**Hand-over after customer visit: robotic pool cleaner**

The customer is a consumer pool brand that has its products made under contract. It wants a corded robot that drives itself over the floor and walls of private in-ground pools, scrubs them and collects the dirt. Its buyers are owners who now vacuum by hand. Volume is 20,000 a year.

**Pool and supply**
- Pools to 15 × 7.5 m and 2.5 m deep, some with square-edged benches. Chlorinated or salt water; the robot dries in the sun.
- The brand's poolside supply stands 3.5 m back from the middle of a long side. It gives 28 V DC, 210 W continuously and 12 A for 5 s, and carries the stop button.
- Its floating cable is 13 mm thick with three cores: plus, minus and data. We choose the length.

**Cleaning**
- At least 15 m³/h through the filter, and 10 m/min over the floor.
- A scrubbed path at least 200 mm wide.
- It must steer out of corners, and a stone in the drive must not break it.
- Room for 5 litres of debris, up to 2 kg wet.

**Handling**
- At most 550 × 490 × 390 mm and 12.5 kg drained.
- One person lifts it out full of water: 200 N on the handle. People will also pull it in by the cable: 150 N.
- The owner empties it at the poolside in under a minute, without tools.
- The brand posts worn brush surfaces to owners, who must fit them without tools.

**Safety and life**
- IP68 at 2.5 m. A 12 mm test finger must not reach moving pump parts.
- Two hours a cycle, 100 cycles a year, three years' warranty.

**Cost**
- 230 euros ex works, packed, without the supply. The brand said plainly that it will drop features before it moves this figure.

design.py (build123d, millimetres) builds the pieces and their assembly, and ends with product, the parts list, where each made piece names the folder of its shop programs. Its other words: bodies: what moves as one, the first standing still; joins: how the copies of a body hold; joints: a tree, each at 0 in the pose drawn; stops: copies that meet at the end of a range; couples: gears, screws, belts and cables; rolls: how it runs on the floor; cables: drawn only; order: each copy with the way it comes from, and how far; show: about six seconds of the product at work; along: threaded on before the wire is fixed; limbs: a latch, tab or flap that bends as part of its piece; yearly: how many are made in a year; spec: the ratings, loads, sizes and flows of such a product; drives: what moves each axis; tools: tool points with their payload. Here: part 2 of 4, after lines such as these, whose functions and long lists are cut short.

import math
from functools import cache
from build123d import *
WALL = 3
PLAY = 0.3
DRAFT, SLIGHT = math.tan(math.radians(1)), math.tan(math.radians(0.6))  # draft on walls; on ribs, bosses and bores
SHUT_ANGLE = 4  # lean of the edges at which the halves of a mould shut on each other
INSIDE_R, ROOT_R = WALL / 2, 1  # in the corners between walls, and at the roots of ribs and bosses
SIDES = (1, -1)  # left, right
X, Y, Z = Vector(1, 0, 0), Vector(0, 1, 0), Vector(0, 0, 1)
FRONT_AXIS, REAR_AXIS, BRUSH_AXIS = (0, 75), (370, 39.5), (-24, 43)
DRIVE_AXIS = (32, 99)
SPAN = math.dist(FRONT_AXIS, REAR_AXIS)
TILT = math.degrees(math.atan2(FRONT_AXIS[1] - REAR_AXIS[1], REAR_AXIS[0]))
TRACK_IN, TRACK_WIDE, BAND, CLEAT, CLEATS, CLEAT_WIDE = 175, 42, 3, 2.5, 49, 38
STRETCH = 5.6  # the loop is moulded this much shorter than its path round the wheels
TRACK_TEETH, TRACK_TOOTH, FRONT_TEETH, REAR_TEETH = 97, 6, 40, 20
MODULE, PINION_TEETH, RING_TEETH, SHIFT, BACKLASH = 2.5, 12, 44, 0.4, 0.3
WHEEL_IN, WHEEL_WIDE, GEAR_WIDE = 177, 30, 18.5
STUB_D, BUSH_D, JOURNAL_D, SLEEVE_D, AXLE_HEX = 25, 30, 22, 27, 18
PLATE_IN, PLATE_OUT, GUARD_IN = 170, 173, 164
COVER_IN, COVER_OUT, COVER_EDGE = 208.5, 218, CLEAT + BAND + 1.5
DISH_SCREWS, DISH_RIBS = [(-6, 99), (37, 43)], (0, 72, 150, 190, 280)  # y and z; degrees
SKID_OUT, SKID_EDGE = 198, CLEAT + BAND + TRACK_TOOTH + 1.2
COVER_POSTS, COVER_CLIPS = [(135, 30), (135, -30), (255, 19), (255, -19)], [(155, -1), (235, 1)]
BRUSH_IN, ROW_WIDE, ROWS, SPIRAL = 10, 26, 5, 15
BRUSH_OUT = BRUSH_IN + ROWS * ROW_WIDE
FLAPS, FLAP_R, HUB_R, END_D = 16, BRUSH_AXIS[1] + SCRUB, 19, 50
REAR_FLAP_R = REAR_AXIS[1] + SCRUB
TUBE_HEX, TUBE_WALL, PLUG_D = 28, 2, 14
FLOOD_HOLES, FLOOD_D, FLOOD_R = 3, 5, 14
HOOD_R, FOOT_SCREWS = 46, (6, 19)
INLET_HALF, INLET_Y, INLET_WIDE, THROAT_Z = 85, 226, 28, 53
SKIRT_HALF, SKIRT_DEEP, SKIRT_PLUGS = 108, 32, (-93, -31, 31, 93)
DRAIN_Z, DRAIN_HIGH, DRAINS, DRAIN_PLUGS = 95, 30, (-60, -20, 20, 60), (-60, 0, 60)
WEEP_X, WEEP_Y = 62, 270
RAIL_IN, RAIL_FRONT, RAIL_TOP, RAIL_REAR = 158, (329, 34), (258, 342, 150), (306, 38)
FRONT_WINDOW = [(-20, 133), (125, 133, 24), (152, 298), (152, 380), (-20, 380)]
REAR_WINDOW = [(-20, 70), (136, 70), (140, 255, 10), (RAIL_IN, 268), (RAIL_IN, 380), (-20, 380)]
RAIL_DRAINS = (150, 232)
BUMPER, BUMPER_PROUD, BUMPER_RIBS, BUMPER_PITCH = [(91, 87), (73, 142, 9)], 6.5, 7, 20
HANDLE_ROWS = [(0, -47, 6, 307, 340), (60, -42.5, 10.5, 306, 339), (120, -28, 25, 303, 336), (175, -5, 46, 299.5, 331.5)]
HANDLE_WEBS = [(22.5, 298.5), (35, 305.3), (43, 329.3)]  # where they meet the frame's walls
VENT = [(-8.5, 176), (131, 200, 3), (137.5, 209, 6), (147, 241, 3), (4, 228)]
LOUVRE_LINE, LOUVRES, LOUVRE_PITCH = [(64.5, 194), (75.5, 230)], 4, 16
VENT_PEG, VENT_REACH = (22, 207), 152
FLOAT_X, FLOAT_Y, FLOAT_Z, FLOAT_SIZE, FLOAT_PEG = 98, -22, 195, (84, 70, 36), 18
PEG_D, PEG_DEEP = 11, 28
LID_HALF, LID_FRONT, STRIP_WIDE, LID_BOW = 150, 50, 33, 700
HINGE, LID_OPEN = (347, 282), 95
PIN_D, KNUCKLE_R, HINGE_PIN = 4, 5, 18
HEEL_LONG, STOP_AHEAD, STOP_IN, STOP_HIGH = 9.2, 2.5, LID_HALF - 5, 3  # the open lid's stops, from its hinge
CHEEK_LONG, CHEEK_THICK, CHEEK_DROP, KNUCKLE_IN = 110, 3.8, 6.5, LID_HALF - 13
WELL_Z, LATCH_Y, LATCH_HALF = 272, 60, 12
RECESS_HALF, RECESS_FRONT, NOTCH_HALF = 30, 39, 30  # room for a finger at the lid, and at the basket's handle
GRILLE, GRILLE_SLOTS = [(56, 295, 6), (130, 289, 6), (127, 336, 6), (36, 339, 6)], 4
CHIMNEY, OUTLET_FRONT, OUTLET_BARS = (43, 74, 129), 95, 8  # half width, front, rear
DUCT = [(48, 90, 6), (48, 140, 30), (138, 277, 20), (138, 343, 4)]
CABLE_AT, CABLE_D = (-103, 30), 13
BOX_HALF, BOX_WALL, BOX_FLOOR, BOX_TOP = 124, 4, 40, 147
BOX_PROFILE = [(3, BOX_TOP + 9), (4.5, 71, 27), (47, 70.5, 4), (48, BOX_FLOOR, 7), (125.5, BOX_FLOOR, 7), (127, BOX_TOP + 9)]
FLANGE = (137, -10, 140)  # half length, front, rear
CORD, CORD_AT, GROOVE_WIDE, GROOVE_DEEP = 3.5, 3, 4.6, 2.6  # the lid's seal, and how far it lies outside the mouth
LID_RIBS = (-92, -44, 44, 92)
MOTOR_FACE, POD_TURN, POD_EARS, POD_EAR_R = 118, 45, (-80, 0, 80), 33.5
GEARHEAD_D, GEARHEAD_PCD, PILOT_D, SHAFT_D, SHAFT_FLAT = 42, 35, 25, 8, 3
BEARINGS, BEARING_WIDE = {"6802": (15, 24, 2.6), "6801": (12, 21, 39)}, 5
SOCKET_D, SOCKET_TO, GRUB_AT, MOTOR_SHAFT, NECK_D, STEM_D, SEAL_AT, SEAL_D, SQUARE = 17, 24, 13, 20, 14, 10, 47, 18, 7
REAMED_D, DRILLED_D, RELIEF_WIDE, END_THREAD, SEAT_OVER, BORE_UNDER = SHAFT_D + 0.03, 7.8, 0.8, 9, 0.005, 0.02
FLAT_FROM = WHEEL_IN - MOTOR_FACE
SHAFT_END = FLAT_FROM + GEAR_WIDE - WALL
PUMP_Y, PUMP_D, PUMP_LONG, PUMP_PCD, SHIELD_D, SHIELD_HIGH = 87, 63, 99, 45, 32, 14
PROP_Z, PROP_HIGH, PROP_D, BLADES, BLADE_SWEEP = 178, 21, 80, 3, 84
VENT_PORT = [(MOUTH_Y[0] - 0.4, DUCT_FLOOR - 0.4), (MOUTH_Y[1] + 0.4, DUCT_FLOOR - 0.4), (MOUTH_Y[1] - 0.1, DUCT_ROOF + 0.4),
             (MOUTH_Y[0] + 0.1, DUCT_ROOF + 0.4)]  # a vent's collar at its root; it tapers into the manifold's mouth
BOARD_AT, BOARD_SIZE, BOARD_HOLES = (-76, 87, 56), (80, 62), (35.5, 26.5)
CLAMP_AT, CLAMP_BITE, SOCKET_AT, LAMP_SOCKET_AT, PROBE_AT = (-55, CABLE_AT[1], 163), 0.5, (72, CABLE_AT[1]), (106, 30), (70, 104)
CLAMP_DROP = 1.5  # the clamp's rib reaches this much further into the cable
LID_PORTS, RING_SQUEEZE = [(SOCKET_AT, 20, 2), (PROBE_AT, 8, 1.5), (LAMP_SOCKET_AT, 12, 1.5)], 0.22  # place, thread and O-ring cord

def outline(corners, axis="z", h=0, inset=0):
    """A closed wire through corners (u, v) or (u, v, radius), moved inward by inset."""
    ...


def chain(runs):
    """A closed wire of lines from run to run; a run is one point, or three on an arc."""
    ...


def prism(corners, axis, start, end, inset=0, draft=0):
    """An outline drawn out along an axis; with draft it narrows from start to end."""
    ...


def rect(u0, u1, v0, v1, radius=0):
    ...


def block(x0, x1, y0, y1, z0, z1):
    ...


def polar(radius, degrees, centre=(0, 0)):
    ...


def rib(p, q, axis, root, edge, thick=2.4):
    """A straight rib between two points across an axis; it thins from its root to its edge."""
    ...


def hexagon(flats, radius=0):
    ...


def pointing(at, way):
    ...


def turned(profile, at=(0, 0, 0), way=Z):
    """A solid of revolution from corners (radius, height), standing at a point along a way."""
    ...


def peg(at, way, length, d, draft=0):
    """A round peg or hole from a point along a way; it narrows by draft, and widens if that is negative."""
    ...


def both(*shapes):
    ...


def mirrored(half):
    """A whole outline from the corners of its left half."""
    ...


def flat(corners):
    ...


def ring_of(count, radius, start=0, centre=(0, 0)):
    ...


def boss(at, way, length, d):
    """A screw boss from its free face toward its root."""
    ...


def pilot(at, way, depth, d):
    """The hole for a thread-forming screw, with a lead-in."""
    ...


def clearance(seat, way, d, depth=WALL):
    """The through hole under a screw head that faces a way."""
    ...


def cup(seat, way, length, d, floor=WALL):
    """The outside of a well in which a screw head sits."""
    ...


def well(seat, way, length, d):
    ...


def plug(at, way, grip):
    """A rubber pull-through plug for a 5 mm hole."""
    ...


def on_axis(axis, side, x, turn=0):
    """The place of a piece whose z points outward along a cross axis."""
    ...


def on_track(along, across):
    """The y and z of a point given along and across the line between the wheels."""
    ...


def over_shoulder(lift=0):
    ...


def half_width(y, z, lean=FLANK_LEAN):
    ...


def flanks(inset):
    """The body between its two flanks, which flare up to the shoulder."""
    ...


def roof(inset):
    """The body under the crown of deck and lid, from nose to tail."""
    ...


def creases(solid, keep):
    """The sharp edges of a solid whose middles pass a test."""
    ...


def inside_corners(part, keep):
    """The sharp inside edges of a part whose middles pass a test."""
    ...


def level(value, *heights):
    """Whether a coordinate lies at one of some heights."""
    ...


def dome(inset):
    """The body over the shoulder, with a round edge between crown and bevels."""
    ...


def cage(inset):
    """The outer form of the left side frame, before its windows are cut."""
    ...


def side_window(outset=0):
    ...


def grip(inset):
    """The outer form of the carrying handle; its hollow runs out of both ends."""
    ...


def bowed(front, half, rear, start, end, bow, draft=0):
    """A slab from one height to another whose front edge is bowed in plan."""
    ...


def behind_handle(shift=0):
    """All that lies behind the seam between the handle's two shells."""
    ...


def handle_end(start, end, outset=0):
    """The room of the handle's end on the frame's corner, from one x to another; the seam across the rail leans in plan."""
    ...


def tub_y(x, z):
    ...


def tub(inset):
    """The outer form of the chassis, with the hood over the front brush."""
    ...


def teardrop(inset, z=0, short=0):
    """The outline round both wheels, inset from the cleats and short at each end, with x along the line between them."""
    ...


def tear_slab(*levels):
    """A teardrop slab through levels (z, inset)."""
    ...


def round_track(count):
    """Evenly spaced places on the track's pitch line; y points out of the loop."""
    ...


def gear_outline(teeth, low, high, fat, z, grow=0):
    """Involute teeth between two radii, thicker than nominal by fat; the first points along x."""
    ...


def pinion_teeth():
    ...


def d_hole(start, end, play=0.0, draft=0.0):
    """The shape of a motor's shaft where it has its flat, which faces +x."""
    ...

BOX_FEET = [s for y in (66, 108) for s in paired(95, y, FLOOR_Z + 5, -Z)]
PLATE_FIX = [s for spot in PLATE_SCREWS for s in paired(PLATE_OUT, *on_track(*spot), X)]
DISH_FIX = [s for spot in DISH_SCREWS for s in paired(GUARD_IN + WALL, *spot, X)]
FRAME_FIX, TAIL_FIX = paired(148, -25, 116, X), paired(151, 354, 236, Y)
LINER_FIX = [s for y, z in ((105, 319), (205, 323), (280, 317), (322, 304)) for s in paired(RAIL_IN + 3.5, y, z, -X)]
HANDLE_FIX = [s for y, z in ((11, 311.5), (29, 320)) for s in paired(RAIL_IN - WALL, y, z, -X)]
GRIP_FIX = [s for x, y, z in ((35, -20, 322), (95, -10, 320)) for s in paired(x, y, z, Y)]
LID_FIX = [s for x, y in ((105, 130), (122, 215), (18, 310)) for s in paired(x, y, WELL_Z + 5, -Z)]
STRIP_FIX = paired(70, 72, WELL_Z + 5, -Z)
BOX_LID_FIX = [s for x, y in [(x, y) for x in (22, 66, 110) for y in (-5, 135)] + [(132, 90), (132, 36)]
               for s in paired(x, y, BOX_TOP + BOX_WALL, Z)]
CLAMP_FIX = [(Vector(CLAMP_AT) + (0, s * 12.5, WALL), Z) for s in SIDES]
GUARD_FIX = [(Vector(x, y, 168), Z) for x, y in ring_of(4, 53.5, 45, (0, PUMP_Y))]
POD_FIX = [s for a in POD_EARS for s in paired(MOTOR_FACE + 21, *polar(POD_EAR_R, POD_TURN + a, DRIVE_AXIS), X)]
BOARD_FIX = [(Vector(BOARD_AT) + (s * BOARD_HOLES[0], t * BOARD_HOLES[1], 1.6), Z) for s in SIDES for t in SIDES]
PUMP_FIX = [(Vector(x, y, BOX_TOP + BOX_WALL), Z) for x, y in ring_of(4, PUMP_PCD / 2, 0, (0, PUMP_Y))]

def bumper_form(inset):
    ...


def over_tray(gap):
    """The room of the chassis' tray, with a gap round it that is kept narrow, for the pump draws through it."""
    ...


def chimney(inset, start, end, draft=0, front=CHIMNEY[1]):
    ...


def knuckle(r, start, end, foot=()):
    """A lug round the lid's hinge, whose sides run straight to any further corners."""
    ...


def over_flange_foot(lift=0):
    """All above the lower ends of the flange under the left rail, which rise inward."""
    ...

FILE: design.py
def side_frame():
    """The left side frame: the outer end of the lower bar, the front post, the rail and the rear post."""
    half = lambda screws: [(at, way) for at, way in screws if at.X > 0]
    with BuildPart() as frame:
        add(cage(0) - cage(WALL))
        # The rail's underside turns in wherever it stands clear of the deck
        add((side_window(WALL) & cage(1.5) & block(RAIL_IN, 200, -50, 345, 200, 350) & over_flange_foot()) - dome(-0.6))
        cuts = [side_window(), prism(FRONT_WINDOW, "y", -100, 30), prism(REAR_WINDOW, "y", 30, 400), bumper_form(-0.3),
                block(0, BUMPER[0][0] + PLAY, -90, 0, 70, BUMPER[0][1] + 1)]
        cuts += [over_tray(0.5), handle_end(140, HANDLE_ROWS[-1][0] + PLAY, 0.2)]
        for cut in cuts:
            add(cut, mode=Mode.SUBTRACT)
        fillet(inside_corners(frame.part, lambda p: p.X > RAIL_IN + 10 and 100 < p.Y < 200), INSIDE_R)  # where the rail's underside turns in
        inside = [boss(at + X * 2.5, X, 30, 3.5) for at, way in half(LINER_FIX)] + [boss(at + X * 5.5, X, 30, 4.8) for at, way in half(HANDLE_FIX)]
        inside += [peg(at - X * WALL, X, 12, 13, -DRAFT) for at, way in half(FRAME_FIX)]
        # Webs tie the handle's bosses to each other, and to the walls of post and rail
        low, high = [(at.Y, at.Z) for at, way in half(HANDLE_FIX)]
        inside += [rib(p, q, "x", 186, RAIL_IN + 2.8) for p, q in ((low, high), *zip((low, high, high), HANDLE_WEBS))]
        add([form & cage(1.5) for form in inside])
        holes = [pilot(at + X * 2.5, X, 24, 3.5) for at, way in half(LINER_FIX)] + [pilot(at + X * 5.5, X, 24, 4.8) for at, way in half(HANDLE_FIX)]
        holes = [hole & cage(WALL - 0.5) for hole in holes]
        holes += [f for at, way in half(FRAME_FIX) for f in (peg(at, X, 12, 9.8, -DRAFT), clearance(at, way, 4.8))]
        holes += [f for at, way in half(TAIL_FIX) for f in (peg(at, Y, 4, 8), clearance(at, way, 3.5, 5))]
        holes += [peg((RAIL_IN + 9, y, 350), -Z, 20, 4) for y in RAIL_DRAINS]
        holes += [block(150, 180, 200, 280, RAIL_TOP[1] - 1.4, 350)]  # a flat for the gate
        add(holes, mode=Mode.SUBTRACT)
    return frame.part


def mirror_of(piece):
    with BuildPart() as other:
        add(mirror(piece, Plane.YZ, mode=Mode.PRIVATE))
    return other.part


@cache
def make_left_frame():
    return side_frame()


def make_right_frame():
    return mirror_of(make_left_frame())


@cache
def make_left_rail_liner():
    """Closes the inner side of post and rail, and covers the end of the lid's hinge pin."""
    screws = [(at, way) for at, way in LINER_FIX if at.X > 0]
    room = block(RAIL_IN - 1, RAIL_IN + 4, -40, 370, 250, 350) & over_shoulder(9) & cage(WALL + 0.2)
    corner = handle_end(150, 170, 0.4) - (grip(WALL + ROOT_R + PLAY) & block(150, 170, 5, 50, 290, 350)) - block(150, 170, 30, 50, 310, 350)
    room = room - side_window(WALL + PLAY) - dome(-0.6) - corner
    inner, outer = (Pos(-x, 0, 0) * (room & Face(outline(rect(-50, 380, 240, 360), "x", RAIL_IN + x))) for x in (0, 2.5))
    with BuildPart() as liner:
        extrude(max((inner & outer).faces(), key=lambda f: f.area), amount=2.5, dir=X)
        add([cup(at, way, 3, 3.5, 2.5) for at, way in screws])
        holes = [well(at, way, 5, 3.5) for at, way in screws] + [clearance(at, way, 3.5) for at, way in screws]
        holes += [clearance(at, way, 4.8, 6) for at, way in HANDLE_FIX if at.X > 0]
        holes += [block(150, 180, 200, 280, RAIL_TOP[1] - 5.1, 350)]  # a flat that keeps the gate's vestige off the frame
        add(holes, mode=Mode.SUBTRACT)
    return liner.part


def make_right_rail_liner():
    return mirror_of(make_left_rail_liner())


def make_handle():
    """The handle's front shell, whose ends wrap the corners of the frame."""
    wall = RAIL_IN - WALL
    with BuildPart() as handle:
        add(grip(0) - grip(WALL) - behind_handle())
        add(both((prism(rect(wall, RAIL_IN, 290, 345), "y", -30, 35.5, -35 * SLIGHT, SLIGHT) & grip(1.5)).solid()))
        fillet(inside_corners(handle.part, lambda p: abs(p.X) > wall - 1 and p.Y < 25), ROOT_R)
        add(both(block(RAIL_IN, 190, -70, 70, 280, 360) - handle_end(150, 200)), mode=Mode.SUBTRACT)
        add([boss(at - Y * 2.5, -Y, 30, 3.5) & grip(1.5) for at, way in GRIP_FIX])
        add([pilot(at - Y * 2.5, -Y, 24, 3.5) & grip(WALL - 0.5) for at, way in GRIP_FIX]
            + [clearance(at, way, 4.8) for at, way in HANDLE_FIX], mode=Mode.SUBTRACT)
    return handle.part


def make_handle_back():
    """The handle's rear shell."""
    reach = RAIL_IN - WALL - PLAY
    with BuildPart() as back:
        add((grip(0) - grip(WALL)) & behind_handle(0.1) & block(-reach, reach, -70, 70, 280, 360))
        add([cup(at, way, 38, 3.5, 2.5) & grip(1.5) for at, way in GRIP_FIX])
        add([well(at, way, 40, 3.5) for at, way in GRIP_FIX] + [clearance(at, way, 3.5) for at, way in GRIP_FIX], mode=Mode.SUBTRACT)
    return back.part


def louvres(section):
    """A body across the vent's port, from a section of (pitches along the port, height over the flank)."""
    rows = []
    for z in (180, 245):
        (y0, z0), (y1, z1) = LOUVRE_LINE
        spots = [(y0 + (y1 - y0) * (z - z0) / (z1 - z0) + along * LOUVRE_PITCH, high) for along, high in section]
        rows.append(outline([(half_width(y, z) + high, y) for y, high in spots], "z", z))
    return Solid.make_loft(rows, ruled=True)


def barb_places():
    """On the rear and the upper wall of the vent's collar; z points out of the collar."""
    places = []
    for p, q in (VENT_PORT[1:3], VENT_PORT[2:]):
        y, z = (p[0] + q[0]) / 2, (p[1] + q[1]) / 2
        places.append(Location(Plane(origin=(half_width(y, z - 0.2 * (q[1] - p[1])) - WALL - 0.3, y, z), x_dir=X,
                                     z_dir=(0, q[1] - p[1], p[0] - q[0]))))
    return places


@cache
def make_left_vent():
    """The grey flash on the flank, with four louvres that throw the jet rearward; its collar plugs into the manifold."""
    with BuildPart() as vent:
        add(prism(VENT, "x", 150, 195) & flanks(-2.7))
        add(flanks(-0.2), mode=Mode.SUBTRACT)
        collar = [outline(VENT_PORT, "x", x, (190 - x) * DRAFT + lead) for x, lead in ((190, 0), (VENT_REACH + 2, 0), (VENT_REACH, 0.7))]
        add([Solid.make_loft(collar, ruled=True) & flanks(-1.5), peg((160, *VENT_PEG), X, 25, 4.9) & flanks(-1.5)])
        # Barbs that click in behind the shell
        with Locations(*barb_places()):
            add(prism([(0, -1.5), (0, 0.5), (-1, 0.5), (-5, -0.7), (-5, -1.5)], "y", -6, 6))
        add(prism(VENT_PORT, "x", 190, VENT_REACH - 1, 2.72, -SLIGHT), mode=Mode.SUBTRACT)
        for k in range(LOUVRES):
            add(louvres([(k - 0.07, 3), (k + 0.82, 3), (k + 0.61, 1.3), (k - 0.04, 1.3)]), mode=Mode.SUBTRACT)
            slat = [(0.02, -5), (0.02, -6), (0.11, -6), (0.92, 1.5), (0.92, 2.5), (0.74, 2.5)]  # each edge ends in a land of 1
            add(louvres([(k + along, high) for along, high in slat]) & prism(VENT_PORT, "x", 195, 150, 1.5))
    return vent.part


def make_right_vent():
    return mirror_of(make_left_vent())


# Lid


def lid_plan(front):
    return bowed(front, LID_HALF, 400, 270, 340, LID_BOW)


def pin_seat():
    """The hinge pin's knurl is pressed into it."""
    r = PIN_D / 2 - 0.03
    return turned([(0, 0), (r + 0.5, 0), (r + 0.5, 0.3), (r, 0.8), (r, 10.5), (0, 10.5)], (LID_HALF, *HINGE), -X)

def make_lid():
    """The lid's glossy skin, with its hinge knuckles and the openings for the grilles."""
    with BuildPart() as lid:
        add((roof(0) - roof(WALL)) & lid_plan(LID_FRONT + STRIP_WIDE + PLAY))
        add(block(-170, 170, HINGE[0] - 12, 380, 260, HINGE[1] - 1), mode=Mode.SUBTRACT)
        (y, z), r, edge = HINGE, KNUCKLE_R, LID_HALF - PLAY
        # The cheeks carry the load of the stops past the grilles' openings
        x, front, low = edge - CHEEK_THICK / 2, y - CHEEK_LONG, z - CHEEK_DROP
        cheek = prism([(front, 297), (y - 20, low, 40), (y, low), (y, 297)], "x", x - WALL, x + WALL)
        cheek = (cheek & rib((x, front - 1), (x, y + r), "z", 298, low - 1, CHEEK_THICK)).solid()
        web = block(KNUCKLE_IN, edge, y - r, y, z, z + r)
        # The heels point straight down when the lid is open
        sole = [(*polar(-STOP_AHEAD, LID_OPEN, polar(along, LID_OPEN - 90, HINGE)), radius) for along, radius in ((5.9, 1.5), (HEEL_LONG, 0.4))]
        heel = prism([(y, low), (y + 3.5, low, 4), *sole, (y + HEEL_LONG + 0.3, z + r - 0.5, r), (y, z + r)], "x", STOP_IN - 1, edge)
        add(both((cheek & roof(1.5)).solid(), web, knuckle(r, KNUCKLE_IN, edge), heel))
        add(both(pin_seat()), mode=Mode.SUBTRACT)
        add([boss(at + Z * WALL, Z, 45, 3.5) & roof(1.5) for at, way in LID_FIX])
        add([pilot(at + Z * WALL, Z, min(roof_z(at.X, at.Y) - at.Z - 6, 28), 3.5) for at, way in LID_FIX], mode=Mode.SUBTRACT)
        add(both(prism(GRILLE, "z", 280, 330, -PLAY)), mode=Mode.SUBTRACT)
    return lid.part


def roof_z(x, y):
    return max(point.Z for point, normal in roof(0).find_intersection_points(Axis((x, y, 200), Z)))


def make_latch_strip():
    """The grey strip at the lid's front, with the sprung hook that holds it shut; its 50 degree ramp lets go at about 30 N."""
    under = WELL_Z - WALL + 0.15
    hook = [(LATCH_Y + u, z) for u, z in ((1.3, 299), (1, under), (2.8, under - 1.5), (2.8, under - 2.2), (0.3, under - 7),
                                          (-0.8, under - 7), (-1.4, 299))]
    with BuildPart() as strip:
        add((roof(0) - roof(WALL)) & lid_plan(LID_FRONT))
        add(bowed(LID_FRONT + STRIP_WIDE, LID_HALF + 5, 410, 260, 350, LID_BOW), mode=Mode.SUBTRACT)
        add([prism(hook, "x", -LATCH_HALF, LATCH_HALF) & roof(1.5), *[boss(at + Z * WALL, Z, 30, 3.5) & roof(1.5) for at, way in STRIP_FIX]])
        add([pilot(at + Z * WALL, Z, 20, 3.5) & roof(WALL - 0.5) for at, way in STRIP_FIX], mode=Mode.SUBTRACT)
    return strip.part


def grille_props():
    return [(s * x, y) for s in SIDES for x, y in ((92, 290.5), (46, 314), (129.5, 312))]


def make_lid_liner():
    """The lid's underside: it lies on the deck, closes the basket and walls in the duct to the grilles."""
    low, top = WELL_Z, WELL_Z + 2.5
    with BuildPart() as liner:
        add(bowed(LID_FRONT + 3, LID_HALF - 6, HINGE[0] - 2.5, low, top, LID_BOW))
        add(prism(rect(1 - LID_HALF, LID_HALF - 1, INLET_Y - NOTCH_HALF - 4, INLET_Y + NOTCH_HALF + 4, 4), "z", low, top))
        fence = prism(mirrored(DUCT), "z", top - 1, 320, 0, SLIGHT) - prism(mirrored(DUCT), "z", top - 2, 321, 2.6, -SLIGHT)
        add(fence & roof(WALL + 0.2))
        # The seats for the grilles' flanges run right across the fence where they come near its back
        seat = prism(GRILLE, "z", top + 2, 330, -4.3) + block(GRILLE[3][0] - 2, 90, GRILLE[3][1] - 3, HINGE[0], top + 2, 330)
        add(both((seat - roof(WALL + 2.12)).solid()), mode=Mode.SUBTRACT)
        add([peg((x, y, top - 1), Z, 42, 4.4, SLIGHT) & roof(WALL + 2.12) for x, y in grille_props()])
        add([cup(at, way, 4, 3.5) for at, way in LID_FIX + STRIP_FIX])
        fillet(inside_corners(liner.part, lambda p: level(p.Z, top)), 1.2)
        holes = [well(at, way, 6, 3.5) for at, way in LID_FIX + STRIP_FIX] + [clearance(at, way, 3.5) for at, way in LID_FIX + STRIP_FIX]
        holes += [chimney(0, low - 1, top + 1, front=OUTLET_FRONT), block(-LATCH_HALF - 3, LATCH_HALF + 3, 40, LATCH_Y + 7, low - 1, top + 1)]
        add(holes, mode=Mode.SUBTRACT)
    return liner.part


@cache
def make_left_grille():
    """An outlet grille; its flange is trapped between lid and liner."""
    a, b, c, d = (Vector(p[:2]) for p in GRILLE)
    with BuildPart() as grille:
        add([prism(GRILLE, "z", 280, 330, -0.15, SLIGHT) & (roof(-0.6) - roof(WALL + 1)),
             prism(GRILLE, "z", 280, 330, -4.1, SLIGHT) & (roof(WALL + 0.1) - roof(WALL + 2.1))])
        add(prism(GRILLE, "z", 279, 331, 2.4, SLIGHT) & roof(WALL - 0.6), mode=Mode.SUBTRACT)
        inner = prism(GRILLE, "z", 332, 278, 3.4, SLIGHT)
        for k in range(GRILLE_SLOTS):
            shares = [0.12 + (k + s) * 0.21 for s in (0, 0.6)]
            left, right = [a + (d - a) * s - X * 9 for s in shares], [b + (c - b) * s + X * 9 for s in shares]
            add(prism([(p.X, p.Y) for p in (*left, *right[::-1])], "z", 330, 280, -0.25, SLIGHT) & inner, mode=Mode.SUBTRACT)
    return grille.part


def make_right_grille():
    return mirror_of(make_left_grille())


def make_float():
    """Closed-cell foam; with that in the handle it leaves about 6 N of weight under water."""
    wide, high, deep = FLOAT_SIZE
    with BuildPart() as foam:
        with BuildSketch():
            RectangleRounded(wide, high, 8)
        extrude(amount=deep, taper=1.5)
        fillet(foam.edges().group_by(Axis.Z)[-1], 4)
        add([peg((s * FLOAT_PEG, 0, PEG_DEEP), -Z, PEG_DEEP, PEG_D - 0.35, -SLIGHT) for s in SIDES], mode=Mode.SUBTRACT)
    return foam.part


def float_holes(more=0):
    """Room for the bosses of the handle's screws."""
    return [peg(at + Y * 45, -Y, 80, 15.6 + more, DRAFT) for at, way in GRIP_FIX]


def make_handle_float():
    """Foam between the handle's shells: it rights the robot, and presses its nose to the wall that it climbs."""
    reach = RAIL_IN - 12
    with BuildPart() as foam:
        add(grip(WALL + PLAY) & prism(rect(-reach, reach, 280, 360), "y", 45, -55, 0, DRAFT))
        add(float_holes(), mode=Mode.SUBTRACT)
    return foam.part


def make_skirt():
    """Thin rubber strips round the inlet, which hold the suction to the ground and fold in before leaves and twigs."""
    plan = rect(-SKIRT_HALF, SKIRT_HALF, -SKIRT_DEEP, SKIRT_DEEP, 6)
    with BuildPart() as skirt:
        add(prism(plan, "z", 0, -2.5, -5) - prism(plan, "z", 1, -4, 5))
        add(prism(plan, "z", -2, -14, -4.6, DRAFT) - prism(plan, "z", -1, -15, -3.25, -DRAFT))
        with Locations(*[(24 * k, 0, -8.5) for k in range(-4, 5)]):
            Box(1.5, 3 * SKIRT_DEEP, 12, mode=Mode.SUBTRACT)
        add([plug((x, s * SKIRT_DEEP, 0), Z, WALL) for x in SKIRT_PLUGS for s in SIDES])
        add(both(prism(rect(WEEP_X - 6, WEEP_X + 6, SKIRT_DEEP, WEEP_Y - INLET_Y + 6, 3), "z", 0, -1.2)))  # tongues under the weep holes
    return skirt.part


def make_drain_flap():
    """Suction shuts it over the windows in the tail; it lets the water out when the robot is lifted."""
    z = DRAIN_Z + DRAIN_HIGH + 10
    with BuildPart() as flap:
        add((tub(-2) - tub(-0.05)) & prism(rect(-82, 82, DRAIN_Z - 5, z + 7, 5), "y", 300, 360))
        add([plug((x, tub_y(x, z) + 0.3, z), -Y, WALL + 0.9) for x in DRAIN_PLUGS])
    return flap.part


# Running gear: each piece stands on its own axis, z pointing outward


def make_track():
    """An endless toothed belt with cleats that run out before its outer edge, as moulded; x runs from the front wheel to the rear."""
    cleat = [outline(mirrored([(4.5, 0.5), (1.5 + (CLEAT - high), BAND / 2 + high)]), "z", z)
             for z, high in ((0, CLEAT), (CLEAT_WIDE - 4, CLEAT), (CLEAT_WIDE, 0.2))]
    with BuildPart() as track:
        with BuildSketch():
            add(Face(teardrop(CLEAT, 0, STRETCH / 4)))
            add(Face(teardrop(CLEAT + BAND, 0, STRETCH / 4)), mode=Mode.SUBTRACT)
        extrude(amount=TRACK_WIDE)
        with Locations(*round_track(CLEATS)):
            add(Solid.make_loft(cleat, ruled=True))
        with BuildSketch(Plane.XY.offset(WHEEL_IN - TRACK_IN)):
            with Locations(*round_track(TRACK_TEETH)):
                Polygon((-2.7, -0.5), (-1.7, -BAND / 2 - TRACK_TOOTH), (1.7, -BAND / 2 - TRACK_TOOTH), (2.7, -0.5), align=None)
        extrude(amount=WHEEL_WIDE)
    return track.part


def sprocket(radius, teeth, start, under):
    """A rim with the teeth that drive the track; radius is that over the cleats, and under the gap beneath the track's teeth."""
    tip = radius - CLEAT - BAND
    root = tip - TRACK_TOOTH - under

    def wire(z):
        less = z * SLIGHT
        half = lambda r: math.degrees(math.asin((1.9 - less) / r))
        return outline([(*polar(r - less, start + 360 * k / teeth + s * half(r - less)), blend) for k in range(teeth)
                        for s, r, blend in ((-1, root, 0.8), (-1, tip, 0), (1, tip, 0), (1, root, 0.8))], "z", z)
    return Solid.make_loft([wire(0), wire(WHEEL_WIDE)], ruled=True)


def make_front_wheel():
    """A spoked wheel with a ring gear inside its rim."""
    pitch, web, bore = MODULE * RING_TEETH / 2, WHEEL_WIDE - WALL, BUSH_D / 2 + PLAY / 2
    low, high = pitch - MODULE * (0.85 - SHIFT), pitch + MODULE * (1.1 + SHIFT)
    with BuildPart() as wheel:
        add(sprocket(FRONT_AXIS[1], FRONT_TEETH, 180 / FRONT_TEETH, 2.2))
        add(Solid.make_loft([gear_outline(RING_TEETH, low, high, BACKLASH + 0.3, z, (web - z) * SLIGHT - 0.15) for z in (-1, web)],
                            ruled=True), mode=Mode.SUBTRACT)
        with BuildSketch(Plane.XZ):
            Polygon((0, 0), (bore + 2.6, 0), (bore + 2.9, web + 1), (0, web + 1), align=None)
        revolve()
        with BuildSketch(Plane.XY.offset(web - 1)):
            with PolarLocations(38, 4):
                add(flat([(-13, 0, 7), (13, -24, 5), (13, 24, 5)]))
        extrude(amount=5, mode=Mode.SUBTRACT)
        with BuildSketch(Plane.XY.offset(web + 1)):
            with PolarLocations(35, 4, 45):
                Rectangle(35, 2.2)
        extrude(amount=-3.5)
        fillet(inside_corners(wheel.part, lambda p: level(p.Z, web) and math.hypot(p.X, p.Y) < low - 1), ROOT_R)
        add([peg((*spot, 0), Z, web - 2, 2.7, SLIGHT) for spot in ring_of(RING_TEETH, high - 0.5, 180 / RING_TEETH)], mode=Mode.SUBTRACT)
        add(turned([(0, 0), (bore + 0.6, 0), (bore, 0.6), (bore - 0.31, WHEEL_WIDE), (0, WHEEL_WIDE)]), mode=Mode.SUBTRACT)
    return wheel.part


def hex_socket():
    return prism(hexagon(AXLE_HEX + 0.1, 1), "z", GEAR_WIDE - WALL, -1, 0, -SLIGHT)


def make_rear_wheel():
    """A toothed wheel with a hexagon socket for the brush axle."""
    inside = REAR_AXIS[1] - CLEAT - BAND - TRACK_TOOTH - 3.4
    with BuildPart() as wheel:
        add(sprocket(REAR_AXIS[1], REAR_TEETH, 0, 0.4))
        add([peg((0, 0, GEAR_WIDE), Z, 13, 2 * inside - 0.4, -SLIGHT), peg((0, 0, GEAR_WIDE - WALL), -Z, 17, 2 * inside, -SLIGHT)],
            mode=Mode.SUBTRACT)
        add(prism(hexagon(AXLE_HEX + 6.5, 3), "z", GEAR_WIDE - 1, 0, 0, SLIGHT))
        fillet(inside_corners(wheel.part, lambda p: level(p.Z, GEAR_WIDE - WALL, GEAR_WIDE)), INSIDE_R)
        add([hex_socket(), clearance((0, 0, GEAR_WIDE), Z, 4.8)], mode=Mode.SUBTRACT)
    return wheel.part


def make_brush_pinion():
    """Takes the brush's drive off the ring gear."""
    with BuildPart() as pinion:
        add(pinion_teeth())
        add([hex_socket(), clearance((0, 0, GEAR_WIDE), Z, 4.8)], mode=Mode.SUBTRACT)
    return pinion.part


def square_taper(root, end, outset=0, draft=SLIGHT):
    """The square on a drive shaft, which has the draft of the pinion's bore."""
    return prism(rect(-SQUARE / 2, SQUARE / 2, -SQUARE / 2, SQUARE / 2), "z", root, end, -outset, draft)


def make_drive_pinion():
    """A central screw draws it onto the drive shaft's square taper, whose flanks bear 12 MPa with the track jammed."""
    with BuildPart() as pinion:
        add(pinion_teeth())
        with BuildSketch(Plane.XZ):
            Polygon((7.6, WALL), (10, WALL), (10.2, GEAR_WIDE), (7.4, GEAR_WIDE), align=None)
        revolve(mode=Mode.SUBTRACT)
        add([square_taper(0, GEAR_WIDE - WALL, 0.01), square_taper(0, 0.6, 0.5, 1), clearance((0, 0, GEAR_WIDE), Z, 4)], mode=Mode.SUBTRACT)
    return pinion.part


def make_wheel_bush():
    """The front wheel turns on it; a slot keys it to the stub axle."""
    flange, length, bore = WHEEL_IN - PLATE_OUT - PLAY, WHEEL_IN + WHEEL_WIDE + PLAY - PLATE_OUT, STUB_D / 2
    with BuildPart() as bush:
        with BuildSketch(Plane.XZ):
            Polygon((bore + 0.8, 0), (19, 0), (19, 2), (18.9, flange), (BUSH_D / 2, flange), (BUSH_D / 2 - 0.32, length - 0.5),
                    (BUSH_D / 2 - 0.8, length), (bore - 0.31, length), (bore + 0.05, 0.7), align=None)
        revolve()
        add(block(bore - 1, bore + 2.3, -1.6, 1.6, 0, 2.5), mode=Mode.SUBTRACT)
    return bush.part


def make_wheel_disc():
    """Keeps the front wheel on; keyed to two lugs on the stub axle."""
    with BuildPart() as disc:
        Cylinder(22, WALL, align=(Align.CENTER, Align.CENTER, Align.MIN))
        chamfer(disc.edges().group_by(Axis.Z)[-1], 1)
        Hole(2.65)
        with BuildSketch():
            with PolarLocations(8, 2):
                Rectangle(3.2, 4.2)
        extrude(amount=WALL, mode=Mode.SUBTRACT)
    return disc.part


def make_brush_bush():
    """A plain bearing for a brush axle, pressed into the side plate."""
    length, bore, seat = WHEEL_IN - PLAY - BRUSH_OUT - 8, (JOURNAL_D + PLAY) / 2, SLEEVE_D / 2 + 0.04
    with BuildPart() as bush:
        with BuildSketch(Plane.XZ):
            Polygon((bore + 0.8, 0), (16, 0), (16, 2), (seat, 2), (seat - SLIGHT * (length - 2.6), length - 0.6), (seat - 0.8, length),
                    (bore - 0.15, length), (bore + 0.15, 0.6), align=None)
        revolve()
    return bush.part


def fender(x, inner, outer, half):
    """A piece of a ring over the rear brush, half degrees to each side of its middle."""
    return chain([[Vector(x, *polar(r, 109 + s * k * half, REAR_AXIS)) for k in (-1, 0, 1)] for r, s in ((outer, 1), (inner, -1))])


def dish_form(inset):
    """The dish that guards the ring gear, about the front wheel's axis."""
    return turned([(0, GUARD_IN + inset), (55 - inset / 3, GUARD_IN + inset), (63 - inset / 3, PLATE_IN + 0.5 + inset), (0, PLATE_IN + 0.5 + inset)])


def skid_form(inset, start, end, draft):
    """The room between the wheels and inside the track's teeth, with x along the line between the wheels."""
    rows = []
    for z, gap in ((start, inset), (end, inset + draft * (end - start))):
        arcs = []
        for x, radius, way in ((0, FRONT_AXIS[1], 1), (SPAN, REAR_AXIS[1], -1)):
            r = radius - CLEAT - BAND + 3 + gap
            turn = math.degrees(math.asin((radius - SKID_EDGE - gap) / r)) - way * TILT
            arcs.append([Vector(*polar(way * r, k * turn, (x, 0)), z) for k in (1, 0, -1)])
        rows.append(chain(arcs))
    return Solid.make_loft(rows, ruled=True)


@cache
def make_left_side_plate():
    """Carries both wheels and brush bearings of one side, guards the gears and takes the cover."""
    on, hub, nose = on_axis(FRONT_AXIS, 1, 0, -TILT), Vector(0, *FRONT_AXIS), BRUSH_OUT + 10
    end, r = WHEEL_IN + WHEEL_WIDE + PLAY, STUB_D / 2
    with BuildPart() as plate:
        add(on * tear_slab((PLATE_IN, CLEAT + BAND + 2.6), (PLATE_OUT, CLEAT + BAND + 2.5)))
        add(on * dish_form(0))
        add(turned([(19.5, GUARD_IN + WALL), (54, GUARD_IN + WALL), (61.5, PLATE_OUT), (19, PLATE_OUT)], hub, X), mode=Mode.SUBTRACT)
        # Ribs in the dish, and a closed wall between the wheels that stiffens the plate and backs both runs of the track
        add([rib(polar(18, a, FRONT_AXIS), polar(61, a, FRONT_AXIS), "x", GUARD_IN + 1.5, PLATE_IN + 1.9, 2) & on * dish_form(1.5)
             for a in DISH_RIBS])
        add(on * (skid_form(0, PLATE_OUT - 1, SKID_OUT, SLIGHT) - skid_form(2.6, PLATE_OUT - 1, SKID_OUT, -SLIGHT)))
        # Stub axle with its keys
        add(turned([(0, PLATE_OUT), (r - 0.1, PLATE_OUT), (r - 0.46, end), (0, end)], hub, X))
        fillet(inside_corners(plate.part, lambda p: level(p.X, PLATE_OUT) and p.Y < r + 1), 0.6)  # inside the bush's lead-in
        add([on * block(r - 1, r + 2.1, -1.5, 1.5, PLATE_OUT - 1, PLATE_OUT + 2.3),
             *[on * block(s * 8 - 1.5, s * 8 + 1.5, -2, 2, end - 1, end + 2.5) for s in SIDES]])
        # Brush bearings in round shrouds
        for axis in (BRUSH_AXIS, REAR_AXIS):
            add(peg((nose, *axis), X, PLATE_OUT - nose, SLEEVE_D + 5, -SLIGHT))
            shroud = turned([(END_D / 2 - 2.4, nose), (END_D / 2, nose), (END_D / 2 + 0.3, PLATE_IN + 1), (END_D / 2 - 2.7, PLATE_IN + 1)],
                            (0, *axis), X)
            add(shroud - on * dish_form(1.5))
        # Fender over the end of the rear brush
        add(Solid.make_loft([fender(PLATE_OUT, 47.6, 51.4, 27.5), fender(118, 48.5, 50.5, 26.5)], ruled=True))
        add(Solid.make_loft([fender(PLATE_OUT, 30, 49.5, 27.4), fender(PLATE_IN, 30, 49.5, 27.3)], ruled=True))
        # Sockets for the cover's posts
        add([peg((PLATE_OUT - 1, *on_track(*spot)), X, 15, 14.6, DRAFT) for spot in COVER_POSTS])
        holes = [turned([(0, PLATE_OUT + 5), (4.6, PLATE_OUT + 5), (4.7, PLATE_OUT + 13), (5.4, PLATE_OUT + 14), (0, PLATE_OUT + 14)],
                        (0, *on_track(*spot)), X) for spot in COVER_POSTS]
        holes += [peg((PLATE_OUT + 6, *on_track(*spot)), -X, 12, 6, -DRAFT) for spot in COVER_POSTS]
        holes += [on * block(at - 4 - way * 3, at + 4 - way * 3, -7, 7, PLATE_IN - 1, PLATE_OUT + 1) for at, way in COVER_CLIPS]
        holes += [form for axis in (BRUSH_AXIS, REAR_AXIS)
                  for form in (peg((nose, *axis), X, PLATE_OUT - nose, SLEEVE_D, SLIGHT), peg((nose, *axis), X, 0.6, SLEEVE_D + 1, 1))]
        holes += [turned([(0, nose), (16.2, nose), (15.9, PLATE_IN), (r - 2.6, PLATE_IN), (r - 3.2, end - WALL), (5.2, end - WALL),
                          (5, end - 16), (0, end - 16)], hub, X)]
        holes += [peg((GUARD_IN - 1, *DRIVE_AXIS), X, 12, 23.8), pilot((end, *FRONT_AXIS), -X, 17, 4.8)]
        holes += [clearance(at, way, 4.8) for at, way in PLATE_FIX + DISH_FIX if at.X > 0]
        # The frame's screw is reached through this hole and the wheel's spokes
        holes += [peg((GUARD_IN - 1, at.Y, at.Z), X, 6, 10.5) for at, way in FRAME_FIX[:1]]
        add(holes, mode=Mode.SUBTRACT)
        fillet(inside_corners(plate.part, lambda p: level(p.X, PLATE_OUT) and p.Y > DRIVE_AXIS[0]), 1.3)
        fillet(inside_corners(plate.part, lambda p: level(p.X, GUARD_IN, GUARD_IN + WALL, end - WALL) or level(p.X, PLATE_IN) and p.Y > BRUSH_AXIS[0]),
               ROOT_R)
    return plate.part


def make_right_side_plate():
    return mirror_of(make_left_side_plate())


def make_track_cover():
    """The teardrop cover, the same on both sides; z = 0 at its rim."""
    high, edge, foot = COVER_OUT - COVER_IN, COVER_EDGE, PLATE_OUT - COVER_IN
    with BuildPart() as cover:
        add(tear_slab((0, edge), (high - 2, edge + 0.2), (high - 0.6, edge + 0.9), (high, edge + 2.4)))
        for (x, radius) in ((0, FRONT_AXIS[1] - 11), (SPAN, REAR_AXIS[1] - 13)):
            add(turned([(0, high - 1), (radius, high - 1), (radius, high), (radius - 2, high + 0.8), (0, high + 0.8)], (x, 0, 0)))
        add(tear_slab((-1, edge + 2.4), (high - 2.6, edge + 2.8)), mode=Mode.SUBTRACT)
        fillet(inside_corners(cover.part, lambda p: level(p.Z, high - 2.6)), INSIDE_R)
        # Posts, ribs and clips
        add([peg((*spot, high - 2), -Z, high - 7 - foot, 9.8, SLIGHT) for spot in COVER_POSTS])
        for s in SIDES:
            (x0, y0), (x1, y1) = COVER_POSTS[0], COVER_POSTS[2]
            add(prism([(x0, s * y0 - 0.8), (x1, s * y1 - 0.8), (x1, s * y1 + 0.8), (x0, s * y0 + 0.8)], "z", high - 2, 0, 0, DRAFT))
        for at, way in COVER_CLIPS:
            catch = foot - WALL - 0.1
            hook = [(2.15, high - 2), (1.8, foot + 0.2), (0.9, foot + 0.2), (0.9, catch), (1.75, catch), (1.7, catch - 1),
                    (0.3, catch - 5), (-0.4, catch - 5), (-0.9, high - 2)]
            add(prism([(at + way * u, v) for u, v in hook], "y", -6, 6))
        fillet(inside_corners(cover.part, lambda p: level(p.Z, high - 2.6)), 0.7)
        add([peg((*spot, high - 2.6), -Z, 45, 5.2, -SLIGHT) for spot in COVER_POSTS], mode=Mode.SUBTRACT)
    return cover.part


# Brushes


def seam():
    """The slit at which a mat's ends meet: in each row a T-shaped tab of one end lies in a notch of the other."""
    tab = [(-3, -3), (0, -3), (0, -6.5), (4, -6.5), (4, 6.5), (0, 6.5), (0, 3), (-3, 3)]
    edge = [(-3, -1), *[(y, (k + 0.5) * ROW_WIDE + z) for k in range(ROWS) for y, z in tab], (-3, ROWS * ROW_WIDE + 1)]
    end = [*edge, (-20, edge[-1][1]), (-20, -1)]
    return prism(end, "x", 10, HUB_R + 1, -0.5) - prism(end, "x", 10, HUB_R + 1, 0.5) - prism(rect(-21, -18, -2, 140), "x", 9, HUB_R + 2)


def brush_mat(tip, spiral):
    """Rows of flaps on a sleeve that buttons round a hexagon tube, so that it is changed in place; each row is turned on by spiral."""
    twist = spiral * (ROW_WIDE - 2) / ROW_WIDE
    section = [(HUB_R - 1.5, -1.2), (tip, -0.75), (tip, 0.75), (HUB_R - 1.5, 1.2)]
    levels = ((-1, 1), (-1, 2), (1, ROW_WIDE - 2), (1, ROW_WIDE - 1))  # a flap's ends are square
    flap = Solid.make_loft([Rot(0, 0, s * twist / 2) * outline(section, "z", z) for s, z in levels], ruled=True)
    places = [(k * ROW_WIDE, (k * spiral + 360 * (n + 0.5) / FLAPS) % 360) for k in range(ROWS) for n in range(FLAPS)]
    clear = 18 + abs(twist) / 2  # degrees each side of the seam
    with BuildPart() as mat:
        Cylinder(HUB_R, ROWS * ROW_WIDE, align=(Align.CENTER, Align.CENTER, Align.MIN))
        with Locations(*[Pos(0, 0, z) * Rot(0, 0, turn) for z, turn in places if clear < turn < 360 - clear]):
            add(flap)
        add([Rot(0, 0, 30) * prism(hexagon(TUBE_HEX - 0.4), "z", 0, ROWS * ROW_WIDE), seam()], mode=Mode.SUBTRACT)
    return mat.part


def make_left_brush_mat():
    return brush_mat(FLAP_R, SPIRAL)


def make_right_brush_mat():
    return brush_mat(FLAP_R, -SPIRAL)


def make_rear_brush_mat():
    return brush_mat(REAR_FLAP_R, 0)


def make_brush_tube():
    with BuildPart() as tube:
        with BuildSketch():
            Polygon(*[c[:2] for c in hexagon(TUBE_HEX)], align=None)
            Polygon(*[c[:2] for c in hexagon(TUBE_HEX - 2 * TUBE_WALL)], align=None, mode=Mode.SUBTRACT)
        extrude(amount=BRUSH_OUT - BRUSH_IN)
    return tube.part


def hex_plug(way):
    """A hexagon that is pressed into a brush tube, with a lead-in."""
    plan = hexagon(TUBE_HEX - 2 * TUBE_WALL + 0.04, 1.5)
    return Solid.make_loft([outline(plan, "z", way * z, inset) for z, inset in ((0, 0), (7, 0), (15, 0.2), (16, 0.7))], ruled=True)


def plug_relief(way):
    """A groove round the hexagon's root, which gives room for a radius under the tube's end."""
    inner = TUBE_HEX - 2 * TUBE_WALL + 0.04
    return prism(hexagon(inner + 2, 2.5), "z", 0, -way * 0.7) - prism(hexagon(inner, 1.5), "z", 0, -way * 0.7)


def make_brush_axle():
    """The driven end of a brush half: plug, flange, journal and hexagon; z = 0 at the tube's end."""
    neck, end, r = WHEEL_IN - BRUSH_OUT, WHEEL_IN - BRUSH_OUT + GEAR_WIDE - WALL, JOURNAL_D / 2
    with BuildPart() as axle:
        with BuildSketch(Plane.XZ):
            Polygon((0, 0), (END_D / 2 - 1.5, 0), (END_D / 2, 1.5), (END_D / 2, 3.5), (END_D / 2 - 0.2, 8), (END_D / 2 - 2.4, 8),
                    (END_D / 2 - 2.7, 2.8), (r + 1.8, 2.8), (r + 1.6, 7.7), (r + 0.1, 7.7), (r - 0.2, neck - 0.5), (r - 0.6, neck),
                    (0, neck), align=None)
        revolve()
        add([hex_plug(-1), prism(hexagon(AXLE_HEX, 1.2), "z", neck, end, -0.1, SLIGHT)])
        with BuildSketch(Plane.XZ):
            Polygon((0, -17), (9.7, -17), (9.4, 4), (r - 2.6, 6), (r - 3, neck - 3), (7, neck - 2), (6.8, end - WALL), (4.7, end - WALL),
                    (4.5, end - 15), (0, end - 15), align=None)
        revolve(mode=Mode.SUBTRACT)
        fillet(inside_corners(axle.part, lambda p: level(p.Z, 2.8)), INSIDE_R)
        fillet(inside_corners(axle.part, lambda p: level(p.Z, 7.7, end - WALL)), 0.7)
        add(plug_relief(-1), mode=Mode.SUBTRACT)
        fillet(inside_corners(axle.part, lambda p: level(p.Z, 0.7)), 0.45)
        add(pilot((0, 0, end), -Z, 16, 4.8), mode=Mode.SUBTRACT)
        # The tube floods and drains along every other corner of the plug, and through the flange
        with PolarLocations(FLOOD_R, FLOOD_HOLES):
            add(turned([(0, -17), (FLOOD_D / 2 + 0.2, -17), (FLOOD_D / 2, 1.8), (FLOOD_D / 2 + 0.1, 8), (0, 8)]), mode=Mode.SUBTRACT)
    return axle.part


def make_brush_plug():
    """The inner end of a brush half, which runs in the centre support; z = 0 at the tube's end."""
    r = PLUG_D / 2
    with BuildPart() as end:
        with BuildSketch(Plane.XZ):
            Polygon((0, 0), (END_D / 2 - 0.5, 0), (END_D / 2 - 0.5, -1.7), (END_D / 2 - 1.5, -2.7), (r, -2.7), (r - 0.1, 1 - BRUSH_IN),
                    (r - 0.6, 0.5 - BRUSH_IN), (0, 0.5 - BRUSH_IN), align=None)
        revolve()
        add(hex_plug(1))
        with BuildSketch(Plane.XZ):
            Polygon((0, 17), (9.7, 17), (9.4, 0), (r - 2.4, 0), (r - 2.6, 3 - BRUSH_IN), (0, 3 - BRUSH_IN), align=None)
        revolve(mode=Mode.SUBTRACT)
        fillet(inside_corners(end.part, lambda p: math.hypot(p.X, p.Y) < 10 and p.Z > -1 or p.Z < -3), INSIDE_R)
        fillet(inside_corners(end.part, lambda p: p.Z < -1), 0.7)  # inside the lead-in of the support
        add(plug_relief(1), mode=Mode.SUBTRACT)
        fillet(inside_corners(end.part, lambda p: level(p.Z, -0.7)), 0.45)
    return end.part


def make_brush_support():
    """The dark ring between two brush halves; its foot lies HOOD_R along y."""
    half, heel, toe = BRUSH_IN - 3, 0.5, FOOT_SCREWS[1] + 5.5
    plan = [(heel, 20), (toe - 6, 10), (toe, 22, 6), (toe, HOOD_R), (heel, HOOD_R)]
    near, far = FOOT_SCREWS[0] + 4.3, FOOT_SCREWS[1] - 4.3
    pocket = [(heel + 2.5, 26), (12, 23.5), (toe - 4.5, 17.5), (toe - 2.5, 22), (toe - 2.5, 29), (far, 29), (far, HOOD_R - 2.5),
              (near, HOOD_R - 2.5), (near, 29), (heel + 2.5, 29)]
    with BuildPart() as support:
        for s in SIDES:
            add([turned([(0, 0), (END_D / 2, 0), (END_D / 2 - 0.1, half, 2), (0, half)], (0, 0, 0), Z * s), prism(plan, "z", 0, s * 4.8, 0, DRAFT)])
        for s in SIDES:
            add(turned([(PLUG_D / 2 + 3.2, 1.5), (END_D / 2 - 3, 1.5), (END_D / 2 - 2.8, half), (PLUG_D / 2 + 3, half)], (0, 0, 0), Z * s),
                mode=Mode.SUBTRACT)
            add(prism(pocket, "z", s * 1.5, s * 6, 0, -DRAFT), mode=Mode.SUBTRACT)
            add(turned([(0, 0), (PLUG_D / 2 + 0.15, 0), (PLUG_D / 2 + 0.22, half - 0.5), (PLUG_D / 2 + 0.7, half), (0, half)], (0, 0, 0),
                       Z * s), mode=Mode.SUBTRACT)
        add([pilot((d, HOOD_R, 0), -Y, 14.5, 4.8) for d in FOOT_SCREWS], mode=Mode.SUBTRACT)
    return support.part


# Motor unit, all of it


def box_form(inset):
    """The sealed housing's form; its room narrows toward the floor."""
    plan = prism(rect(-BOX_HALF, BOX_HALF, -30, 160), "z", BOX_TOP + 2, 20, inset, SLIGHT)
    return (prism(BOX_PROFILE, "x", -150, 150, inset) & plan).solid()


def mouth(outset=0):
    """The plan of the housing's opening, or a line round it."""
    return rect(BOX_WALL - BOX_HALF - outset, BOX_HALF - BOX_WALL + outset, BOX_PROFILE[0][0] + BOX_WALL - outset,
                BOX_PROFILE[-1][0] - BOX_WALL + outset, max(outset + 1.6, 0.8))


def round_mouth(middle, wide, start, end, draft):
    """A wall round the housing's opening, whose middle lies so far outside it."""
    return prism(mouth(middle + wide / 2), "z", start, end, 0, draft) - prism(mouth(middle - wide / 2), "z", start, end, 0, -draft)


def flange_plan():
    half, front, rear = FLANGE
    return rect(-half, half, front, rear, 10)

def make_motor_housing():
    """The dry box for motors and board, with a port at each end for a drive pod."""
    seat, port = BOX_TOP - BOX_WALL, Vector(0, *DRIVE_AXIS)
    wings = mirrored([(BOX_HALF + 2, seat), (BOX_HALF + 14, seat + 0.3), (BOX_HALF + 14, BOX_TOP + 1)])
    with BuildPart() as housing:
        add([box_form(0) - block(-150, 150, -30, 160, BOX_TOP - 1, 170),
             prism(flange_plan(), "z", BOX_TOP, seat, 0, DRAFT) & prism(wings, "y", -20, 150)])
        fillet(inside_corners(housing.part, lambda p: p.Z < seat + 1), INSIDE_R)
        add([boss((at.X, at.Y, seat - 10), Z, 11, 3.5) for at, way in BOX_LID_FIX[:-2]] + [boss(at + Z * WALL, Z, 15, 4.8) for at, way in BOX_FEET])
        for at, way in BOX_LID_FIX[:-2]:  # a gusset from each boss to the wall
            wall = [min(max(v, low), high) for v, low, high in zip((at.X, at.Y), mouth(2)[0], mouth(2)[2])]
            add(rib((at.X, at.Y), wall, "z", seat + 1, seat - 9))
        # Over each port the lid's screw has a cored block, which the port's slide can leave
        x, y, _ = BOX_LID_FIX[-2][0]
        add(both(prism(rect(y - 3.9, y + 3.9, seat - 11, seat + 1), "x", BOX_HALF - 1, x + 3.8, 0, SLIGHT)))
        add(both(peg(port + X * (BOX_HALF - 2), X, MOTOR_FACE + 20 - BOX_HALF, 56.6, SLIGHT)))
        add([boss(at - way * WALL, -way, MOTOR_FACE + 20 - BOX_HALF, 3.5) for at, way in POD_FIX])
        room = box_form(BOX_WALL)
        add(room.fillet(BOX_WALL / 2, creases(room, lambda p: p.Z < BOX_TOP)), mode=Mode.SUBTRACT)
        add([boss(at - Z * 1.6, -Z, BOARD_AT[2] - BOX_FLOOR - 3, 2.9) for at, way in BOARD_FIX])
        gland = MOTOR_FACE + 6.5
        holes = both(turned([(0, 110), (23.7, 110), (23.7, gland), (25.5, gland), (25.5, gland + 5), (25.6, MOTOR_FACE + 17.2),
                             (26.3, MOTOR_FACE + 18), (0, MOTOR_FACE + 18)], port, X))
        holes += both(peg((BOX_HALF + 3.2, y, BOX_TOP), -Z, 13, 2.8, SLIGHT))
        holes += [pilot(at - Z * BOX_WALL, -Z, 13, 3.5) for at, way in BOX_LID_FIX] + [pilot(at + Z * WALL, Z, 14, 4.8) for at, way in BOX_FEET]
        holes += [pilot(at - way * WALL, -way, 11, 3.5) for at, way in POD_FIX] + [pilot(at - Z * 1.6, -Z, 10, 2.9) for at, way in BOARD_FIX]
        add(holes, mode=Mode.SUBTRACT)
    return housing.part


def make_housing_gasket():
    """A moulded ring of round cord; the lid's groove squeezes it by a quarter."""
    path = outline(mouth(CORD_AT))
    with BuildPart() as gasket:
        with BuildSketch(Plane(origin=path.position_at(0.1), z_dir=path.tangent_at(0.1))):
            Circle(CORD / 2)
        sweep(path=path)
    return gasket.part


def cable_way(x, length, d):
    """The room of the cable where it lies in its clamp, from so far along it."""
    return peg(Vector(CLAMP_AT) + X * x, X, length, d)


def make_housing_lid():
    """Carries the pump motor, whose end shield stands through it in the water, and the sockets, probe, cable clamp and guard."""
    top, pump, (x, y, z) = BOX_TOP + BOX_WALL, Vector(0, PUMP_Y, 0), CLAMP_AT
    with BuildPart() as lid:
        add(prism(flange_plan(), "z", BOX_TOP, top, 0, DRAFT))
        # A ridge and a rib over the gasket's groove keep the edge straight between the screws
        add([round_mouth(CORD_AT, 9.6, top - 1, top + 1.6, DRAFT), round_mouth(CORD_AT, 2.6, top, top + 8, DRAFT)])
        # A lip locates it, and cross ribs bear the water's pressure
        add(round_mouth(-1.9, 2.4, BOX_TOP + 1, BOX_TOP - 3, 0.1))
        add([rib((at, mouth(-1.5)[0][1]), (at, mouth(-1.5)[2][1]), "z", BOX_TOP + 1, BOX_TOP - 10) for at in LID_RIBS])
        add([boss(at - Z * WALL, -Z, at.Z - top - 2, 3.5) for at, way in GUARD_FIX + CLAMP_FIX])
        add([rib((x + s * 5.5, y - 10), (x + s * 5.5, y + 10), "z", top - 1, z - 1) - cable_way(-10, 20, CABLE_D - CLAMP_BITE) for s in SIDES])
        bore, ring = (SHIELD_D + PLAY) / 2, BOX_TOP + 2 * (1 - RING_SQUEEZE)
        holes = [turned([(0, BOX_TOP), (bore + 2.45, BOX_TOP), (bore + 2.42, ring), (bore + 0.3, ring), (bore, ring + 0.3), (bore, top), (0, top)], pump),
                 round_mouth(CORD_AT, GROOVE_WIDE, BOX_TOP, BOX_TOP + GROOVE_DEEP, DRAFT)]
        holes += [clearance(at, way, 3.5, BOX_WALL) for at, way in BOX_LID_FIX] + [clearance(at, way, 4, BOX_WALL) for at, way in PUMP_FIX]
        holes += [pilot(at - Z * WALL, -Z, at.Z - WALL - top + 0.6, 3.5) for at, way in GUARD_FIX + CLAMP_FIX]
        for spot, d, cord in LID_PORTS:
            holes += [peg((*spot, top + 1), -Z, BOX_WALL + 1, d + PLAY), peg((*spot, top), -Z, cord * (1 - RING_SQUEEZE), d + 2.6 * cord, DRAFT)]
        add(holes, mode=Mode.SUBTRACT)
    return lid.part


def make_cable_clamp():
    """Its rib presses the cable in between two on the housing's lid, which so takes the pull off the plug."""
    x, y, z = CLAMP_AT
    plan = [(x + u, y + v, *r) for u, v, *r in mirrored([(4, -16.7, 4), (8, -9.4), (8, 9.4), (4, 16.7, 4)])]
    with BuildPart() as clamp:
        add([prism(plan, "z", z, z + WALL), cable_way(-8, 16, CABLE_D + 5.4) & prism(rect(x - 8, x + 8, y - 12, y + 12), "z", z, z + 10, 0, DRAFT)])
        add(cable_way(-9, 18, CABLE_D + 0.2) - rib((x, y - 9), (x, y + 9), "z", z + 8, z), mode=Mode.SUBTRACT)
        notch = Pos(0, 0, -CLAMP_DROP) * cable_way(-9, 18, CABLE_D - 2 * CLAMP_BITE)
        add([notch, *[clearance(at, way, 3.5) for at, way in CLAMP_FIX]], mode=Mode.SUBTRACT)
    return clamp.part


def make_drive_pod(stock=0):
    """Holds a gearmotor, two ball bearings and the lip seal, and plugs a port of the housing; z = 0 at the motor's face.

    stock is what the mould leaves in the bearing seats, which are then bored.
    """
    nose, seal, seats = SEAL_AT + 7, SEAL_D / 2, []
    for bore, d, start in BEARINGS.values():
        r, end = (d - BORE_UNDER) / 2 - stock, start + BEARING_WIDE
        seats += [(d / 2 + 0.3, start - 0.4), (r, start), (r - stock / 4, end), (d / 2 - 0.8, end)]
    with BuildPart() as pod:
        with BuildSketch(Plane.XZ):
            Polygon((PILOT_D / 2 + 0.1, 2.2), (PILOT_D / 2 + 0.1, 0), (22.6, 0), (23.4, 0.8), (23.5, 10), (25.3, 10), (25.4, 18), (28, 18),
                    (28, 21), (21.9, 21), (21.6, 4), (13.85, 4), (13.45, SEAL_AT - 2), (11.7, SEAL_AT - 2), (11.6, nose - 0.7), (10.9, nose),
                    (seal + 0.5, nose), (seal, nose - 0.5), (seal, SEAL_AT), (6.5, SEAL_AT), (6.5, SEAL_AT - 2), (9.6, SEAL_AT - 2),
                    *seats[::-1], align=None)
        revolve()
        with BuildSketch(Plane.XY.offset(18)):
            with Locations(*[Rot(0, 0, a) * Pos(POD_EAR_R - 2.5, 0) for a in POD_EARS]):
                SlotOverall(15, 10)
        extrude(amount=WALL)
        add([clearance((*polar(POD_EAR_R, a), 21), Z, 3.5) for a in POD_EARS]
            + [peg((*spot, 4), -Z, 4, 4.4) for spot in ring_of(4, GEARHEAD_PCD / 2, 45)], mode=Mode.SUBTRACT)
    return pod.part


def make_drive_shaft():
    """Stainless: a socket that bottoms on the gearmotor's 8 mm shaft, two k5 bearing seats, a smaller track for the seal and a square taper."""
    (near, _, start), (far, _, neck) = BEARINGS.values()
    near, far, stem, body = (near + SEAT_OVER) / 2, (far + SEAT_OVER) / 2, STEM_D / 2, start + BEARING_WIDE
    with BuildPart() as shaft:
        with BuildSketch(Plane.XZ):
            Polygon((0, start), (near - 0.4, start), (near, start + 0.4), (near, body - RELIEF_WIDE), (near - 0.2, body - RELIEF_WIDE),
                    (near - 0.2, body), (SOCKET_D / 2, body), (SOCKET_D / 2, SOCKET_TO), (NECK_D / 2, SOCKET_TO), (NECK_D / 2, neck),
                    (far - 0.2, neck), (far - 0.2, neck + RELIEF_WIDE), (far, neck + RELIEF_WIDE), (far, neck + BEARING_WIDE),
                    (stem, SEAL_AT - 1), (stem, SHAFT_END - 0.9), (stem - 0.9, SHAFT_END), (0, SHAFT_END), align=None)
        revolve()
        add(peg((0, 0, FLAT_FROM), Z, SHAFT_END - FLAT_FROM, 2 * STEM_D) - square_taper(FLAT_FROM, SHAFT_END), mode=Mode.SUBTRACT)
        with Locations(pointing((0, 0, start), -Z)):
            CounterSinkHole(REAMED_D / 2, SHAFT_D / 2 + 0.5, MOTOR_SHAFT - start, 90)
            Hole(DRILLED_D / 2, MOTOR_SHAFT - start + 0.6)
        with Locations((0, 0, SHAFT_END)):
            CounterSinkHole(2, 2.2, END_THREAD, 90)
            Hole(1.65, END_THREAD + 3)
        add(peg((0, 0, GRUB_AT), X, 9, 4), mode=Mode.SUBTRACT)
    return shaft.part


def blade_height(share):
    return 2.5 + (PROP_HIGH - 6.5) * share


def vane():
    """A propeller blade: a left-hand helical plate that thins toward its tip; turning about +z it lifts the water."""
    rows = []
    for k in range(7):
        turn, z = BLADE_SWEEP * (0.5 - k / 6), blade_height(k / 6)
        full = 1 - 0.45 * (k / 3 - 1) ** 2
        rows.append(Rot(0, 0, turn) * outline([(6.5, z - 2.2 * full), (PROP_D / 2, z - 0.9 * full), (PROP_D / 2, z + 0.9 * full),
                                               (6.5, z + 2.2 * full)], "y"))
    return Solid.make_loft(rows)


def under_vane():
    """The room that a blade overhangs; its high end leans."""
    shares = [0.5 + 1.04 * (k / 6 - 0.5) for k in range(7)]
    rows = [outline([(6, -5), (90, -5), (90, blade_height(s)), (6, blade_height(s))], "y") for s in shares]
    rows[-1] = rows[-1].rotate(Axis((0, 0, blade_height(shares[-1])), X), -SHUT_ANGLE)
    return Solid.make_loft([Rot(0, 0, BLADE_SWEEP * (0.5 - s)) * row for s, row in zip(shares, rows)])


def make_propeller():
    """Three blades on a hub with a flat in its bore."""
    with BuildPart() as propeller:
        with BuildSketch(Plane.XZ):
            Polygon((0, 0), (7.5, 0), (7.25, PROP_HIGH - 1.3), (6, PROP_HIGH), (0, PROP_HIGH), align=None)
        revolve()
        with PolarLocations(0, BLADES):
            add(vane())
            add(under_vane() & peg((0, 0, 0), Z, PROP_HIGH, 15.1, -SLIGHT))  # here the hub's draft runs the other way
        add([d_hole(0, PROP_HIGH - WALL, 0.02, SLIGHT), clearance((0, 0, PROP_HIGH), Z, 4)], mode=Mode.SUBTRACT)
    return propeller.part
